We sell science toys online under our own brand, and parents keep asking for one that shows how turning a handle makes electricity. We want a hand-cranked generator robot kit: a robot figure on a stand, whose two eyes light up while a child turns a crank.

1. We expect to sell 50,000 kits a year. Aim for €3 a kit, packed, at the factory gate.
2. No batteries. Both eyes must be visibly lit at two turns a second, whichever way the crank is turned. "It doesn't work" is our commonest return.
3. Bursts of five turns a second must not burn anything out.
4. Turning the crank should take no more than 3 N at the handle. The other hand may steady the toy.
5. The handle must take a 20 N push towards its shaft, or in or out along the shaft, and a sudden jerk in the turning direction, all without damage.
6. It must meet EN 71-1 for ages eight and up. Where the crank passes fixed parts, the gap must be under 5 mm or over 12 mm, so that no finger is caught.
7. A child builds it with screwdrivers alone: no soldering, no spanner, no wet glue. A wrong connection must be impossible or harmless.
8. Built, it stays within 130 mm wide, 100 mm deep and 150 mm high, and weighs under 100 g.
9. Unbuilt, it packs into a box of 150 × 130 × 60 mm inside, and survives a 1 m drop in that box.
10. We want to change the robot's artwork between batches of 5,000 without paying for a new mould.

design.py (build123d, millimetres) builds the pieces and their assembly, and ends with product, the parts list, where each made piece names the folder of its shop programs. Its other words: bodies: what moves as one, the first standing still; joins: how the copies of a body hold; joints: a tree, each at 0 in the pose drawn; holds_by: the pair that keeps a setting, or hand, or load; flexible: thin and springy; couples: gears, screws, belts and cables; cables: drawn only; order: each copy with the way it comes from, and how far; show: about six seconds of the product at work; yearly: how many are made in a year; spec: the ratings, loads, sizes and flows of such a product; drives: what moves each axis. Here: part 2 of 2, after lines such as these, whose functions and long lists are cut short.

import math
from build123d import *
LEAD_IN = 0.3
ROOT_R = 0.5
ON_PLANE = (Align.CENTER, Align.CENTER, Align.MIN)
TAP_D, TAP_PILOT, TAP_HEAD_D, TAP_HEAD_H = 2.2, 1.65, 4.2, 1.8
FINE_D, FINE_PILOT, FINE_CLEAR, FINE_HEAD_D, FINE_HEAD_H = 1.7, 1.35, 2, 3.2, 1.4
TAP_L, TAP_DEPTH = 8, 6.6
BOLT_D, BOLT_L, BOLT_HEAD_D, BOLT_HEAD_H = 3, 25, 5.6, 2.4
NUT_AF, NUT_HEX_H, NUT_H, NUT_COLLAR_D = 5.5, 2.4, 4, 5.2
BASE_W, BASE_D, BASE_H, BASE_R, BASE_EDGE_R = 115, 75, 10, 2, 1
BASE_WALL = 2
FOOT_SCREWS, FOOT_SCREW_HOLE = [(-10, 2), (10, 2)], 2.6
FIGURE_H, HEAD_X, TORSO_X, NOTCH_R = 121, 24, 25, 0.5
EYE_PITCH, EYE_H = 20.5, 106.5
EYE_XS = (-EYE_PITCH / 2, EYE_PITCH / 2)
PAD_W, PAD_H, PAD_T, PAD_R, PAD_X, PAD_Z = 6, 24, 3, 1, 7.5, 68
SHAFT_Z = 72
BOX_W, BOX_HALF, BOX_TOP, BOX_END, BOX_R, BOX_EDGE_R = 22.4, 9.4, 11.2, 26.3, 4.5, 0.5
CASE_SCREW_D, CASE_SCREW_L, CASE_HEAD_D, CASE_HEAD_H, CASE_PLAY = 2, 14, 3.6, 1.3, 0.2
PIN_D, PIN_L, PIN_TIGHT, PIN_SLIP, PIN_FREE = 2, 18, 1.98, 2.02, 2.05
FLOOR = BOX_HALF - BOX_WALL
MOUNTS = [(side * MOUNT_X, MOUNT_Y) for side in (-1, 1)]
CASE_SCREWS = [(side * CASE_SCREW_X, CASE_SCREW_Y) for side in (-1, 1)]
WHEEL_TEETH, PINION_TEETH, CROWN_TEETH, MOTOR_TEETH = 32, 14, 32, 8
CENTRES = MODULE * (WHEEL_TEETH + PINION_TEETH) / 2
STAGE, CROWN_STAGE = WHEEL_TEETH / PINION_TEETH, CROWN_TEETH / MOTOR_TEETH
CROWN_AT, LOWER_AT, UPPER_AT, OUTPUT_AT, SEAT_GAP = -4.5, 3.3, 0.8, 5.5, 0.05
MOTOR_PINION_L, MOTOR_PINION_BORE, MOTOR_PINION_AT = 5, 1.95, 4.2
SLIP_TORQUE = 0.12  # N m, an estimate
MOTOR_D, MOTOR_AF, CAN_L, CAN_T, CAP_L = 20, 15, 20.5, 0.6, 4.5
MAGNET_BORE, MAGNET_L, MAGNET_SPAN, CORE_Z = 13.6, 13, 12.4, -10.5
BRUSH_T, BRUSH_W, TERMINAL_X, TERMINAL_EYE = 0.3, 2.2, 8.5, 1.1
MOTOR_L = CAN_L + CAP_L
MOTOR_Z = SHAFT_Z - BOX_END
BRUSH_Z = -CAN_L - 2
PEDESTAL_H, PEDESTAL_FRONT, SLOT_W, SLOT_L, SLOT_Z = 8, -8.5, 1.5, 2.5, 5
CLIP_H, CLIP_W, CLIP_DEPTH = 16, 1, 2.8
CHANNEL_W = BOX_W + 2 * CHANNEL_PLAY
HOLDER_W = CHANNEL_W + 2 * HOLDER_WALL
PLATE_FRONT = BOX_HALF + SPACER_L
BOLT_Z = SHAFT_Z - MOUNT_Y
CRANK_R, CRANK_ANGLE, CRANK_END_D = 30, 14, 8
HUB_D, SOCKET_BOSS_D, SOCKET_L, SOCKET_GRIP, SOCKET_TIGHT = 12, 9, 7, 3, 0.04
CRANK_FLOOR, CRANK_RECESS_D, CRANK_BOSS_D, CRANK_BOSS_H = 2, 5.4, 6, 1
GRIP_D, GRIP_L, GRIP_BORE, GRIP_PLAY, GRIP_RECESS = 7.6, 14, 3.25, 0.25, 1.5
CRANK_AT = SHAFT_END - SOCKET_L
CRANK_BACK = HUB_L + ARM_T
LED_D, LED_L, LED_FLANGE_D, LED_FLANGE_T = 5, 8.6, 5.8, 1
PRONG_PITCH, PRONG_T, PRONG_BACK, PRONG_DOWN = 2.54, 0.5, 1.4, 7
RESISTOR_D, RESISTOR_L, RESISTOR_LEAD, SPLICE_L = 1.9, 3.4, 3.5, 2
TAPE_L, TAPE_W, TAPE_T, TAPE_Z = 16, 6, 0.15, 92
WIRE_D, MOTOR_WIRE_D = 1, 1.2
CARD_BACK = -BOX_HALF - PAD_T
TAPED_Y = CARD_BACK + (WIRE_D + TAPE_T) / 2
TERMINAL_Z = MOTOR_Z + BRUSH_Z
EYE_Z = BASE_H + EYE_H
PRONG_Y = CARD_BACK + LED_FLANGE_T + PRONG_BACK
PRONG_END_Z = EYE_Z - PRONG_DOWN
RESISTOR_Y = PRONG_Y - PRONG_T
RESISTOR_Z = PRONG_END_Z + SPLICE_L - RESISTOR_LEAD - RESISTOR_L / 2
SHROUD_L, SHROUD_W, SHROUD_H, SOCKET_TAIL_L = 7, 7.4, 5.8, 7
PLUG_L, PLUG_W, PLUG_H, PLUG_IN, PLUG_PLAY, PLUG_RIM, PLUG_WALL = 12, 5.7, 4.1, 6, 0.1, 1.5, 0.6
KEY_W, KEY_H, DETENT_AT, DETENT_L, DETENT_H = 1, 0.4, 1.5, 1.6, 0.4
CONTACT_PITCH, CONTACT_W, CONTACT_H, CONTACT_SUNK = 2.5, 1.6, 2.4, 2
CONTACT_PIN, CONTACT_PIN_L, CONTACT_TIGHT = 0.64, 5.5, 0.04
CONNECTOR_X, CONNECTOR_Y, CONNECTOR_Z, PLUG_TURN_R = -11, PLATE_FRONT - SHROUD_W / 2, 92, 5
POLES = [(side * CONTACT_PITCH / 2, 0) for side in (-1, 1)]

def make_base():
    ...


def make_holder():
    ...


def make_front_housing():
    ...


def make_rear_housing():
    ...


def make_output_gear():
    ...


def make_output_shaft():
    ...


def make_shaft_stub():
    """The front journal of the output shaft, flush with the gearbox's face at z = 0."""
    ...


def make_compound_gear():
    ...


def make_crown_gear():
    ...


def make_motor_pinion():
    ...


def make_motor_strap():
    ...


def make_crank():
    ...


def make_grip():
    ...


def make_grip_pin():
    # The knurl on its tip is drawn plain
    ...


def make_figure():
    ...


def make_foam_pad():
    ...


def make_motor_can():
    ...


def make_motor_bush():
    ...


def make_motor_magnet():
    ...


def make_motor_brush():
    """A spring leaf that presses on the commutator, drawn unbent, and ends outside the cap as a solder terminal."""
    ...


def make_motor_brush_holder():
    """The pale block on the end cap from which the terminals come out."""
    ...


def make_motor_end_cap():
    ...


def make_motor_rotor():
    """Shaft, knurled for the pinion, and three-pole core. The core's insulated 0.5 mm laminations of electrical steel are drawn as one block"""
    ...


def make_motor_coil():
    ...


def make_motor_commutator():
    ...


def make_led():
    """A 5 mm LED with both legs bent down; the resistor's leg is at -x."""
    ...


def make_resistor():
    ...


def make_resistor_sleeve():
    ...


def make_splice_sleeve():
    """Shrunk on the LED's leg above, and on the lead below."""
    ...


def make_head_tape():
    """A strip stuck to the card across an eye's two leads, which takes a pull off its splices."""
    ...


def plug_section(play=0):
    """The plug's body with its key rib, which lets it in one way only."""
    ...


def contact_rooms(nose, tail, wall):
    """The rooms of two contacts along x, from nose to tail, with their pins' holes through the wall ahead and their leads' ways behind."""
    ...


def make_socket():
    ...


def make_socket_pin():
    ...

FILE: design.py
def make_plug():
    back = Plane.YZ.offset(PLUG_IN - PLUG_L)
    with BuildPart() as plug:
        extrude(back * plug_section(), PLUG_L, dir=(1, 0, 0))
        chamfer(plug.faces().sort_by(Axis.X)[-1].edges(), LEAD_IN / 2)
        with BuildSketch(back):
            RectangleRounded(SHROUD_W, SHROUD_H, LEAD_IN)
        extrude(amount=PLUG_RIM)
        # A detent with a ramp each way clicks into the shroud's window
        with BuildSketch(Plane.XZ):
            Polygon((DETENT_AT, -PLUG_H / 2), (DETENT_AT + DETENT_H, -PLUG_H / 2 - DETENT_H), (DETENT_AT + DETENT_L, -PLUG_H / 2), align=None)
        extrude(amount=KEY_W / 2, both=True)
        add(contact_rooms(PLUG_IN - PLUG_WALL, PLUG_IN - PLUG_L + CONTACT_SUNK, PLUG_WALL), mode=Mode.SUBTRACT)
    return plug.part


def make_plug_contact():
    """Its spring fingers grip the socket's pin; they are drawn as a plain hole"""
    nose = Plane.YZ.offset(PLUG_IN - PLUG_WALL)
    with BuildPart() as contact:
        with BuildSketch(nose):
            Rectangle(CONTACT_W, CONTACT_H)
        extrude(amount=CONTACT_SUNK + PLUG_WALL - PLUG_L)
        with BuildSketch(nose):
            Rectangle(CONTACT_PIN - CONTACT_TIGHT, CONTACT_PIN - CONTACT_TIGHT)
        extrude(amount=-CONTACT_PIN_L, mode=Mode.SUBTRACT)
    return contact.part


def pan_screw(diameter, length, head_d, head_h, tip_d, tip_l):
    with BuildPart() as screw:
        with BuildSketch(Plane.XZ):
            Polygon((0, -length), (tip_d / 2, -length), (diameter / 2, tip_l - length), (diameter / 2, 0), (head_d / 2, 0), (head_d / 2, head_h), (0, head_h), align=None)
        revolve(axis=Axis.Z)
        fillet(screw.edges().group_by(Axis.Z)[-1], head_h / 2)
        with BuildSketch(Plane.XY.offset(head_h)):
            Rectangle(head_d / 2, diameter / 5)
            Rectangle(diameter / 5, head_d / 2)
        extrude(amount=-head_h / 2, mode=Mode.SUBTRACT)
    return screw.part


def make_housing_screw():
    return pan_screw(CASE_SCREW_D, CASE_SCREW_L, CASE_HEAD_D, CASE_HEAD_H, 0.4, 0.8 * CASE_SCREW_D)


def make_crank_screw():
    return pan_screw(FINE_D, TAP_L, FINE_HEAD_D, FINE_HEAD_H, 0.3, 0.8 * FINE_D)


def make_base_screw():
    return pan_screw(TAP_D, TAP_L, TAP_HEAD_D, TAP_HEAD_H, 0.4, 0.8 * TAP_D)


def make_mounting_screw():
    return pan_screw(BOLT_D, BOLT_L, BOLT_HEAD_D, BOLT_HEAD_H, 2.3, 0.35)


def make_nut():
    with BuildPart() as nut:
        with BuildSketch():
            RegularPolygon(NUT_AF / 2, 6, major_radius=False, rotation=30)
        extrude(amount=NUT_HEX_H)
        Cylinder(NUT_COLLAR_D / 2, NUT_H, align=ON_PLANE)
        fillet(nut.edges().group_by(Axis.Z)[-1], ROOT_R)
        Hole(BOLT_D / 2)
    return nut.part


def make_gear_pin():
    with BuildPart() as pin:
        Cylinder(PIN_D / 2, PIN_L, align=ON_PLANE)
        chamfer(pin.edges().filter_by(GeomType.CIRCLE), 0.2)
    return pin.part


def lead(colour, diameter, points):
    """A 28 AWG lead that runs smoothly through the points."""
    ways = [Vector(points[min(k + 1, len(points) - 1)]) - Vector(points[max(k - 1, 0)]) for k in range(len(points))]
    return {"d": diameter, "finish": f"{colour} plastic", "through": [["frame", list(p), list(w.normalized())] for p, w in zip(points, ways)]}


def from_eye(side, pole):
    """A lead's way from the resistor (-1) or the other leg (1) of the left (-1) or right (1) eye down through its tape."""
    x = (side * EYE_PITCH + pole * PRONG_PITCH) / 2
    y, z = (RESISTOR_Y, RESISTOR_Z - RESISTOR_L / 2 - RESISTOR_LEAD) if pole < 0 else (PRONG_Y, PRONG_END_Z)
    return [(x, y, z), (x, y, z - 1.5), (x, y, z - 3), *[(x, TAPED_Y, TAPE_Z + k * TAPE_W / 2) for k in (1, 0, -1)]]


def to_plug(side, pole):
    """A lead's last stretch: a half turn into the front (-1) or rear (1) contact of the plug, where the left (-1) eye's lead lies under the right (1) one's."""
    x, y, z = CONNECTOR_X + PLUG_IN - PLUG_L, CONNECTOR_Y + pole * CONTACT_PITCH / 2, CONNECTOR_Z + side * CONTACT_H / 4
    radius = PLUG_TURN_R + pole * CONTACT_PITCH / 2
    turn = [(x - WIRE_D - radius * math.sin(a), y - radius * (1 + math.cos(a)), z) for a in (math.radians(30 * k) for k in range(2 * (side < 0), 7))]
    return [*turn, (x, y, z), (x + CONTACT_SUNK, y, z)]


def from_terminal(pole):
    """A motor lead's first stretch, from the left (-1) or right (1) terminal through the slit in the holder's flange."""
    y, z = PEDESTAL_FRONT + CLIP_DEPTH - MOTOR_WIRE_D / 2 - PLUG_PLAY, BASE_H + CLIP_H
    way = [(TERMINAL_X - TERMINAL_EYE, -MOTOR_AF / 2 - BRUSH_T - MOTOR_WIRE_D / 2, TERMINAL_Z), (8.3, -8.2, 24.5), (9.8, -7.4, 25.5),
           (CHANNEL_W / 2, y - 0.3, z - 0.05), (HOLDER_W / 2, y, z + 0.05)]
    return [(pole * x, y, z) for x, y, z in way]


def to_socket(pole):
    """A motor lead's last stretch, into the front (-1) or rear (1) pin of the socket."""
    x, y = CONNECTOR_X + SHROUD_L + SOCKET_TAIL_L, CONNECTOR_Y + pole * CONTACT_PITCH / 2
    return [(x + k * CONTACT_SUNK, y, CONNECTOR_Z) for k in (2, 1, 0, -1)]


if __name__ == "__main__":
    gearbox = Pos(0, 0, SHAFT_Z) * Rot(-90, 0, 0)
    shaft = gearbox * Rot(0, 0, CRANK_ANGLE)
    motor = Pos(0, 0, MOTOR_Z)
    rotor = motor * Rot(0, 0, CRANK_ANGLE * STAGE**3 * CROWN_STAGE)
    crank = shaft * Pos(0, 0, CRANK_AT)
    grip_seat = crank * Pos(CRANK_R, 0, CRANK_BACK + CRANK_BOSS_H)
    connector = Pos(CONNECTOR_X, CONNECTOR_Y, CONNECTOR_Z)
    facing = Rot(90, 0, 0)
    compound_gear, gear_pin, brush, magnet, coil = make_compound_gear(), make_gear_pin(), make_motor_brush(), make_motor_magnet(), make_motor_coil()
    assembly = Compound(children=[
        Pos(0, 0, 0) * make_base(),  # Base-1
        Pos(0, 0, BASE_H) * make_holder(),  # Holder-1
        *[Pos(x, y, BASE_H - BASE_WALL) * Rot(180, 0, 0) * make_base_screw() for x, y in FOOT_SCREWS],  # Base screw
        gearbox * make_front_housing(),  # Front housing-1
        gearbox * make_rear_housing(),  # Rear housing-1
        *[gearbox * Pos(x, y, BOX_HALF - CASE_HEAD_H) * make_housing_screw() for x, y in CASE_SCREWS],  # Housing screw
        *[gearbox * Pos(0, y, -FLOOR) * gear_pin for y in (0, CENTRES)],  # Gear pin
        shaft * Pos(0, 0, -BOX_HALF) * make_shaft_stub(),  # Shaft stub-1
        shaft * Pos(0, 0, OUTPUT_AT) * make_output_shaft(),  # Output shaft-1
        shaft * Pos(0, 0, OUTPUT_AT) * make_output_gear(),  # Output gear-1
        gearbox * Pos(0, CENTRES, LOWER_AT) * Rot(0, 0, -CRANK_ANGLE * STAGE) * compound_gear,  # Compound gear-1
        gearbox * Pos(0, 0, UPPER_AT) * Rot(0, 0, CRANK_ANGLE * STAGE**2) * compound_gear,  # Compound gear-2
        gearbox * Pos(0, CENTRES, CROWN_AT) * Rot(0, 0, -CRANK_ANGLE * STAGE**3) * make_crown_gear(),  # Crown gear-1
        rotor * Pos(0, 0, MOTOR_PINION_AT) * Rot(0, 0, 180 / MOTOR_TEETH) * make_motor_pinion(),  # Motor pinion-1
        motor * make_motor_can(),  # Motor can-1
        motor * make_motor_bush(),  # Motor bush-1
        *[motor * Pos(0, 0, CORE_Z) * Rot(0, 0, angle) * magnet for angle in (0, 180)],  # Motor magnet
        motor * make_motor_end_cap(),  # Motor end cap-1
        motor * make_motor_brush_holder(),  # Motor brush holder-1
        *[motor * Pos(0, 0, BRUSH_Z) * Rot(0, angle, 0) * brush for angle in (180, 0)],  # Motor terminal
        *[rotor * Pos(0, 0, CORE_Z) * Rot(0, 0, angle) * coil for angle in (0, 120, 240)],  # Motor coil
        rotor * make_motor_commutator(),  # Motor commutator-1
        rotor * make_motor_rotor(),  # Motor rotor-1
        motor * Pos(0, 0, -MOTOR_L) * make_motor_strap(),  # Motor strap-1
        *[Pos(x, -BOX_HALF, BOLT_Z) * facing * make_mounting_screw() for x, _ in MOUNTS],  # Mounting screw
        *[Pos(x, PLATE_FRONT, BOLT_Z) * Rot(-90, 0, 0) * make_nut() for x, _ in MOUNTS],  # Nut
        crank * make_crank(),  # Crank-1
        crank * Pos(0, 0, SOCKET_L + CRANK_FLOOR) * make_crank_screw(),  # Crank screw-1
        grip_seat * make_grip_pin(),  # Grip pin-1
        grip_seat * Pos(0, 0, GRIP_PLAY) * make_grip(),  # Grip-1
        *[Pos(side * PAD_X, -BOX_HALF, PAD_Z) * facing * make_foam_pad() for side in (-1, 1)],  # Foam pad
        Pos(0, CARD_BACK, BASE_H) * facing * make_figure(),  # Figure-1
        *[Pos(x, CARD_BACK + LED_FLANGE_T, EYE_Z) * facing * make_led() for x in EYE_XS],  # LED
        *[Pos(x - PRONG_PITCH / 2, RESISTOR_Y, RESISTOR_Z) * make_resistor() for x in EYE_XS],  # Resistor
        *[Pos(x - PRONG_PITCH / 2, RESISTOR_Y, RESISTOR_Z) * make_resistor_sleeve() for x in EYE_XS],  # Resistor sleeve
        *[Pos(x + PRONG_PITCH / 2, PRONG_Y, PRONG_END_Z) * make_splice_sleeve() for x in EYE_XS],  # Splice sleeve
        *[Pos(x, CARD_BACK, TAPE_Z) * make_head_tape() for x in EYE_XS],  # Head tape
        connector * make_socket(),  # Socket-1
        *[connector * Pos(0, y, 0) * make_socket_pin() for y, _ in POLES],  # Socket pin
        connector * make_plug(),  # Plug-1
        *[connector * Pos(0, y, 0) * make_plug_contact() for y, _ in POLES],  # Plug contact
    ])

TT = (f"TT gearmotor 1:48, single shaft, slip clutch {SLIP_TORQUE} N m, two leads, size 130 brushed DC motor 3 to 6 V, "
      "run as a generator (dynamo): 3.5 ohm, 21.5 mV per rpm of the shaft")
EYE = "pre-wired two-lead red/green LED, 5 mm clear lens, 2 V 30 mA, with 220 ohm 0.25 W resistor, sleeves and leads"
SOCKET = "keyed two-pin wire-to-wire socket, 2.5 pitch, 3 A, crimped on the gearmotor's leads"
PLUG = "keyed two-pin wire-to-wire plug, 2.5 pitch, 3 A, crimped on the eyes' leads"
STATOR = ["Motor can-1", "Motor bush-1", "Motor magnet-1", "Motor magnet-2", "Motor end cap-1", "Motor brush holder-1", "Motor terminal-1", "Motor terminal-2"]
ARMATURE = ["Motor rotor-1", "Motor coil-1", "Motor coil-2", "Motor coil-3", "Motor commutator-1", "Motor pinion-1"]
REAR, FRONT, UP, DOWN, LEFT = [0, 1, 0], [0, -1, 0], [0, 0, 1], [0, 0, -1], [-1, 0, 0]
ALONG_ARM = [math.cos(math.radians(CRANK_ANGLE)), 0, -math.sin(math.radians(CRANK_ANGLE))]
GRIP_AXIS = [CRANK_R * ALONG_ARM[0], CRANK_AT + CRANK_BACK + GRIP_L / 2, SHAFT_Z + CRANK_R * ALONG_ARM[2]]

product = {
    "name": "Hand-cranked generator robot kit (science toy)",
    "yearly": 50000,
    "pieces": {
        "Base": {"folder": "base", "material": "ABS", "finish": "#4fb0e6 plastic"},
        "Holder": {"folder": "holder", "material": "ABS", "finish": "black plastic"},
        "Crank": {"folder": "crank", "material": "acetal (POM)", "finish": "#7fd2f5 plastic"},
        "Grip": {"folder": "grip", "material": "ABS", "finish": "#7fd2f5 plastic"},
        "Grip pin": {"folder": "grip_pin", "material": "cold-heading steel C10C", "finish": "zinc steel"},
        "Figure": {"folder": "figure", "material": "card", "finish": "#55c2b0 paint"},  # printed before it is cut, not painted after
        "Foam pad": {"folder": "foam_pad", "material": "foam", "finish": "white plastic"},  # PE foam with adhesive on both faces
        "Base screw": {"bought": "TAPPING 2.2x8"},
        "Crank screw": {"bought": "TAPPING 1.7x8"},
        "Mounting screw": {"bought": "ISO7045 M3x25"},
        "Nut": {"bought": "ISO10511 M3"},
        "Front housing": {"bought": TT, "material": "ABS", "finish": "#e8c814 plastic", "grams": 3.3},
        "Rear housing": {"bought": TT, "material": "ABS", "finish": "#e8c814 plastic", "grams": 3.2},
        "Housing screw": {"bought": TT, "material": "steel", "finish": "zinc steel", "grams": 0.4},
        "Gear pin": {"bought": TT, "material": "steel", "finish": "steel", "grams": 0.45},
        "Output shaft": {"bought": TT, "material": "acetal (POM)", "finish": "white plastic", "grams": 0.5},
        "Shaft stub": {"bought": TT, "material": "acetal (POM)", "finish": "white plastic", "grams": 0.3},
        "Output gear": {"bought": TT, "material": "acetal (POM)", "finish": "white plastic", "grams": 0.3},
        "Compound gear": {"bought": TT, "material": "acetal (POM)", "finish": "white plastic", "grams": 0.6},
        "Crown gear": {"bought": TT, "material": "acetal (POM)", "finish": "white plastic", "grams": 0.8},
        "Motor pinion": {"bought": TT, "material": "PA6", "finish": "white plastic", "grams": 0.1},
        "Motor strap": {"bought": TT, "material": "PP", "finish": "clear", "grams": 0.4, "flexible": True},
        "Motor can": {"bought": TT, "material": "steel", "finish": "zinc steel", "grams": 6},
        "Motor bush": {"bought": TT, "material": "sintered bronze", "finish": "bronze", "grams": 0.2},
        "Motor magnet": {"bought": TT, "material": "ferrite", "finish": "dark grey plastic", "grams": 2.3},
        "Motor end cap": {"bought": TT, "material": "PA6", "finish": "black plastic", "grams": 0.7},
        "Motor brush holder": {"bought": TT, "material": "PA6", "finish": "#d8d8d0 plastic", "grams": 0.02},
        "Motor terminal": {"bought": TT, "material": "phosphor bronze", "finish": "copper", "grams": 0.07, "flexible": True},
        "Motor rotor": {"bought": TT, "material": "steel", "finish": "steel", "grams": 4.5},
        "Motor coil": {"bought": TT, "material": "copper", "finish": "copper", "grams": 0.5},
        "Motor commutator": {"bought": TT, "material": "copper", "finish": "copper", "grams": 0.1},
        "LED": {"bought": EYE, "material": "epoxy", "finish": "clear", "grams": 0.3},
        "Resistor": {"bought": EYE, "material": "tinned copper leads on a ceramic body", "finish": "#c8b48c paint", "grams": 0.1},
        "Resistor sleeve": {"bought": EYE, "material": "HDPE", "finish": "red plastic", "grams": 0.03, "flexible": True},
        "Splice sleeve": {"bought": EYE, "material": "HDPE", "finish": "black plastic", "grams": 0.02, "flexible": True},
        "Head tape": {"bought": "PVC adhesive tape 6 mm", "material": "PVC", "finish": "clear", "grams": 0.02, "flexible": True},
        "Socket": {"bought": SOCKET, "material": "PA6", "finish": "white plastic", "grams": 0.3},
        "Socket pin": {"bought": SOCKET, "material": "brass", "finish": "brass", "grams": 0.07},
        "Plug": {"bought": PLUG, "material": "PA6", "finish": "white plastic", "grams": 0.25},
        "Plug contact": {"bought": PLUG, "material": "phosphor bronze", "finish": "bronze", "grams": 0.07},
    },
    "bodies": {
        "frame": ["Base-1"],
        "crank": ["Output shaft-1", "Output gear-1", "Gear pin-1", "Shaft stub-1", "Crank-1", "Crank screw-1", "Grip pin-1"],
        "grip": ["Grip-1"],
        "lower gear": ["Compound gear-1"],
        "upper gear": ["Compound gear-2"],
        "crown": ["Crown gear-1"],
        "rotor": ARMATURE,
    },
    "joins": [
        # Inside the gearmotor
        ["Gear pin-1", "Output shaft-1", "press"],
        ["Gear pin-1", "Shaft stub-1", "press"],
        ["Gear pin-2", "Front housing-1", "press"],
        ["Motor pinion-1", "Motor rotor-1", "press"],
        ["Motor strap-1", "Rear housing-1", "snap"],
        ["Motor strap-1", "Front housing-1", "snap"],
        ["Crank-1", "Output shaft-1", "press"],  # a light push fit: the flats drive and the screw holds
        ["Grip pin-1", "Crank-1", "press"],
        # Pads and tapes stick by their own adhesive
        *[[f"Foam pad-{k}", piece, "glue"] for k in (1, 2) for piece in ("Front housing-1", "Figure-1")],
        *[[f"Head tape-{k}", "Figure-1", "glue"] for k in (1, 2)],
        *[[f"LED-{k}", "Figure-1", "press"] for k in (1, 2)],
        ["Socket-1", "Holder-1", "snap"],
        ["Plug-1", "Socket-1", "snap"],
    ],
    "joints": [
        # The hand turns the crank; let go, it stays by the friction of brushes and gears
        {"name": "crank", "type": "hinge", "on": "frame", "moves": "crank", "at": [0, BOX_HALF, SHAFT_Z], "axis": REAR, "holds_by": "hand"},
        {"name": "grip", "type": "hinge", "on": "crank", "moves": "grip", "at": GRIP_AXIS, "axis": REAR},
        {"name": "lower gear", "type": "hinge", "on": "frame", "moves": "lower gear", "at": [0, LOWER_AT, SHAFT_Z - CENTRES], "axis": REAR},
        {"name": "upper gear", "type": "hinge", "on": "frame", "moves": "upper gear", "at": [0, UPPER_AT, SHAFT_Z], "axis": REAR},
        {"name": "crown", "type": "hinge", "on": "frame", "moves": "crown", "at": [0, CROWN_AT, SHAFT_Z - CENTRES], "axis": REAR},
        {"name": "rotor", "type": "hinge", "on": "frame", "moves": "rotor", "at": [0, 0, MOTOR_Z], "axis": UP},
    ],
    "drives": [],  # the hand turns the only axis; there is no controller
    "couples": [
        {"follows": "lower gear", "drive": "crank", "ratio": -STAGE, "between": ["Compound gear-1", "Output gear-1"]},
        {"follows": "upper gear", "drive": "lower gear", "ratio": -STAGE, "between": ["Compound gear-2", "Compound gear-1"]},
        {"follows": "crown", "drive": "upper gear", "ratio": -STAGE, "between": ["Crown gear-1", "Compound gear-2"]},
        {"follows": "rotor", "drive": "crown", "ratio": -CROWN_STAGE, "between": ["Motor pinion-1", "Crown gear-1"]},
    ],
    # The only rail is the generator: 2.6 V at 120 rpm of the crank, 3.9 V at 180 and 6.5 V at 300, where it gives 39 mA.
    # Its red and black leads end in the socket. From the plug, each eye has a red lead through 220 ohm and a black lead back:
    # 3 mA an eye at 120 rpm, 8 mA at 180, 20 mA at 300, and the rated 30 mA only at 410. The eyes are red one way round and green the other,
    # and the chip that is lit keeps the other's reverse voltage at 2 V. There is no battery, switch, board or sensor.
    "cables": [
        lead("red", MOTOR_WIRE_D, [*from_terminal(-1), (-15.3, -6.4, 26.8), (-17.2, -6.4, 28.8), (-18.8, -6.4, 32.5), (-19.4, -6.6, 37), (-18, -7.6, 41.5),
                                   (-14.5, -9.8, 44.8), (-9, -11.2, 46), (0, -11.4, 46), (9, -11.5, 46.3), (15, -11.4, 48), (20, -10, 51), (24, -7.5, 53.5),
                                   (28.5, -6.5, 58), (31, -6.5, 65), (31.5, -6.5, 74), (34.4, -6.5, 78.8), (35, -6.5, 82), (33, -6.5, 85), (29.5, -6.5, 86),
                                   (24, -6.2, 86.6), (18.5, -3.2, 88.5), (14.5, 2, 90.7), (10.8, 5.5, 91.8), *to_socket(-1)]),
        lead("black", MOTOR_WIRE_D, [*from_terminal(1), (15, -6.4, 26.7), (16.3, -6.4, 28.3), (16.7, -6.4, 30.5), (16.2, -6.4, 36.5), (15.4, -6.4, 42),
                                     (15.4, -6.2, 45.5), (16.8, -6, 48.4), (19.5, -5.7, 49.3), (22.1, -5.4, 48.4), (23.8, -5.2, 45.8), (27.5, -5, 36),
                                     (29, -6, 27), (27.5, -7.5, 20.5), (23.5, -9.5, 18), (17, -10.6, 19), (12.8, -10.6, 22.5), (11, -10.6, 28),
                                     (10.8, -10.2, 36), (13, -9, 44), (16.5, -8.3, 49.5), (21.5, -6.6, 53.4), (27.5, -5, 56), (35.5, -5, 60.5), (41.5, -5, 65.5),
                                     (43.5, -5, 70.5), (42.5, -5, 75.5), (38.5, -5, 79), (34, -5, 82.5), (29.5, -4.8, 86), (25, -3.6, 87.8), (20, -0.5, 89.5),
                                     (15.8, 4.6, 91), (11.6, 8, 91.9), *to_socket(1)]),
        lead("red", WIRE_D, [*from_eye(-1, -1), (-12, -10.8, 86.6), (-13.6, -8.4, 85.7), (-16, -5.4, 87), (-18.9, -2, 90.1), *to_plug(-1, -1)]),
        lead("black", WIRE_D, [*from_eye(-1, 1), (-9.8, -11.5, 86), (-12.2, -10.6, 84), (-15.8, -9.2, 84.2), (-19, -6.6, 86.8), (-21.6, -3.2, 90.2), *to_plug(-1, 1)]),
        lead("red", WIRE_D, [*from_eye(1, -1), (8.2, -11, 86.6), (5.8, -9, 85.7), (2, -6.4, 87), (-4, -3.4, 90.6), (-12, -1.3, 92.5), *to_plug(1, -1)]),
        lead("black", WIRE_D, [*from_eye(1, 1), (10.8, -11.5, 86), (8.2, -10.8, 84.2), (3.5, -9.2, 85), (-4, -6.2, 90), (-12, -4, 92.5), *to_plug(1, 1)]),
    ],
    # The gearmotor comes with its socket, and the eyes with their plug: the kit needs a screwdriver and no soldering
    "order": [
        {"put": ["Base-1"]},
        {"put": ["Holder-1"], "from": UP, "travel": 15},
        {"put": ["Base screw-1", "Base screw-2"], "from": DOWN, "travel": 20},
        # These steps are the gearmotor's maker's: it comes to the kit whole
        {"group": "gearmotor", "steps": [
            {"put": ["Front housing-1", "Gear pin-2"]},
            {"put": ["Shaft stub-1", "Gear pin-1"], "from": REAR, "travel": 25},
            *[{"put": [gear], "from": REAR, "travel": 20} for gear in ("Crown gear-1", "Compound gear-2", "Compound gear-1")],
            {"put": ["Output gear-1", "Output shaft-1"], "from": REAR, "travel": 20},
            {"put": ["Rear housing-1"], "from": REAR, "travel": 25},
            {"put": ["Housing screw-1", "Housing screw-2"], "from": REAR, "travel": 25},
            {"put": STATOR + ARMATURE, "from": DOWN, "travel": 30},
            {"put": ["Motor strap-1"], "from": DOWN, "travel": 30},
        ]},
        {"put": ["@gearmotor"], "from": FRONT, "travel": 40},
        {"group": "handle", "steps": [
            {"put": ["Grip pin-1"]},
            {"put": ["Grip-1"], "from": FRONT, "travel": 25},
            {"put": ["Crank-1"], "from": FRONT, "travel": 15},
        ]},
        # The crank goes on before the bolts, so that its hub lines the shaft up with the bush
        {"put": ["@handle"], "from": REAR, "travel": 25},
        {"put": ["Crank screw-1"], "from": REAR, "travel": 25},
        {"put": ["Nut-1", "Nut-2"], "from": REAR, "travel": 10},
        {"put": ["Mounting screw-1", "Mounting screw-2"], "from": FRONT, "travel": 30},
        # The motor's leads are pushed into the flanges' slits at this step, while the front is open
        {"put": ["Socket-1", "Socket pin-1", "Socket pin-2"], "from": FRONT, "travel": 25},
        {"group": "robot", "steps": [
            {"put": ["Figure-1"]},
            *[{"put": [f"{piece}-{k}" for piece in ("LED", "Resistor", "Resistor sleeve", "Splice sleeve")], "from": REAR, "travel": 15} for k in (1, 2)],
            {"put": ["Head tape-1", "Head tape-2"], "from": REAR, "travel": 10},
        ]},
        {"put": ["Foam pad-1", "Foam pad-2"], "from": FRONT, "travel": 15},
        {"put": ["@robot"], "from": FRONT, "travel": 40},
        {"put": ["Plug-1", "Plug contact-1", "Plug contact-2"], "from": LEFT, "travel": 10},
    ],
    "show": [
        {"move": {"crank": 180, "grip": -180}, "seconds": 1.5},
        {"light": True, "seconds": 0.1},
        {"move": {"crank": 3600, "grip": -3600}, "seconds": 4, "steady": True},
        {"light": False, "seconds": 0.4},
    ],
    "spec": {
        "grams": 75,
        "size": [BASE_W, None, BASE_H + FIGURE_H],
        "volts": 3,  # at 140 rpm of the crank
        "watts": 0.2,  # at 270 rpm
        "use": "toy",
        "rpm": 8600,
        "work": [{"drive": "crank", "by": "hand", "out": "rotor", "travel": 360 * STAGE**3 * CROWN_STAGE, "newtons": 1}],
        # A jerk on the crank ends at the clutch's slip torque; the fingers push with all their force in the other ways
        "loads": [{"joint": "crank", "newton_metres": SLIP_TORQUE}, *[{"on": "Grip-1", "newtons": 20, "way": way} for way in (FRONT, REAR, [-v for v in ALONG_ARM])]],
    },
}
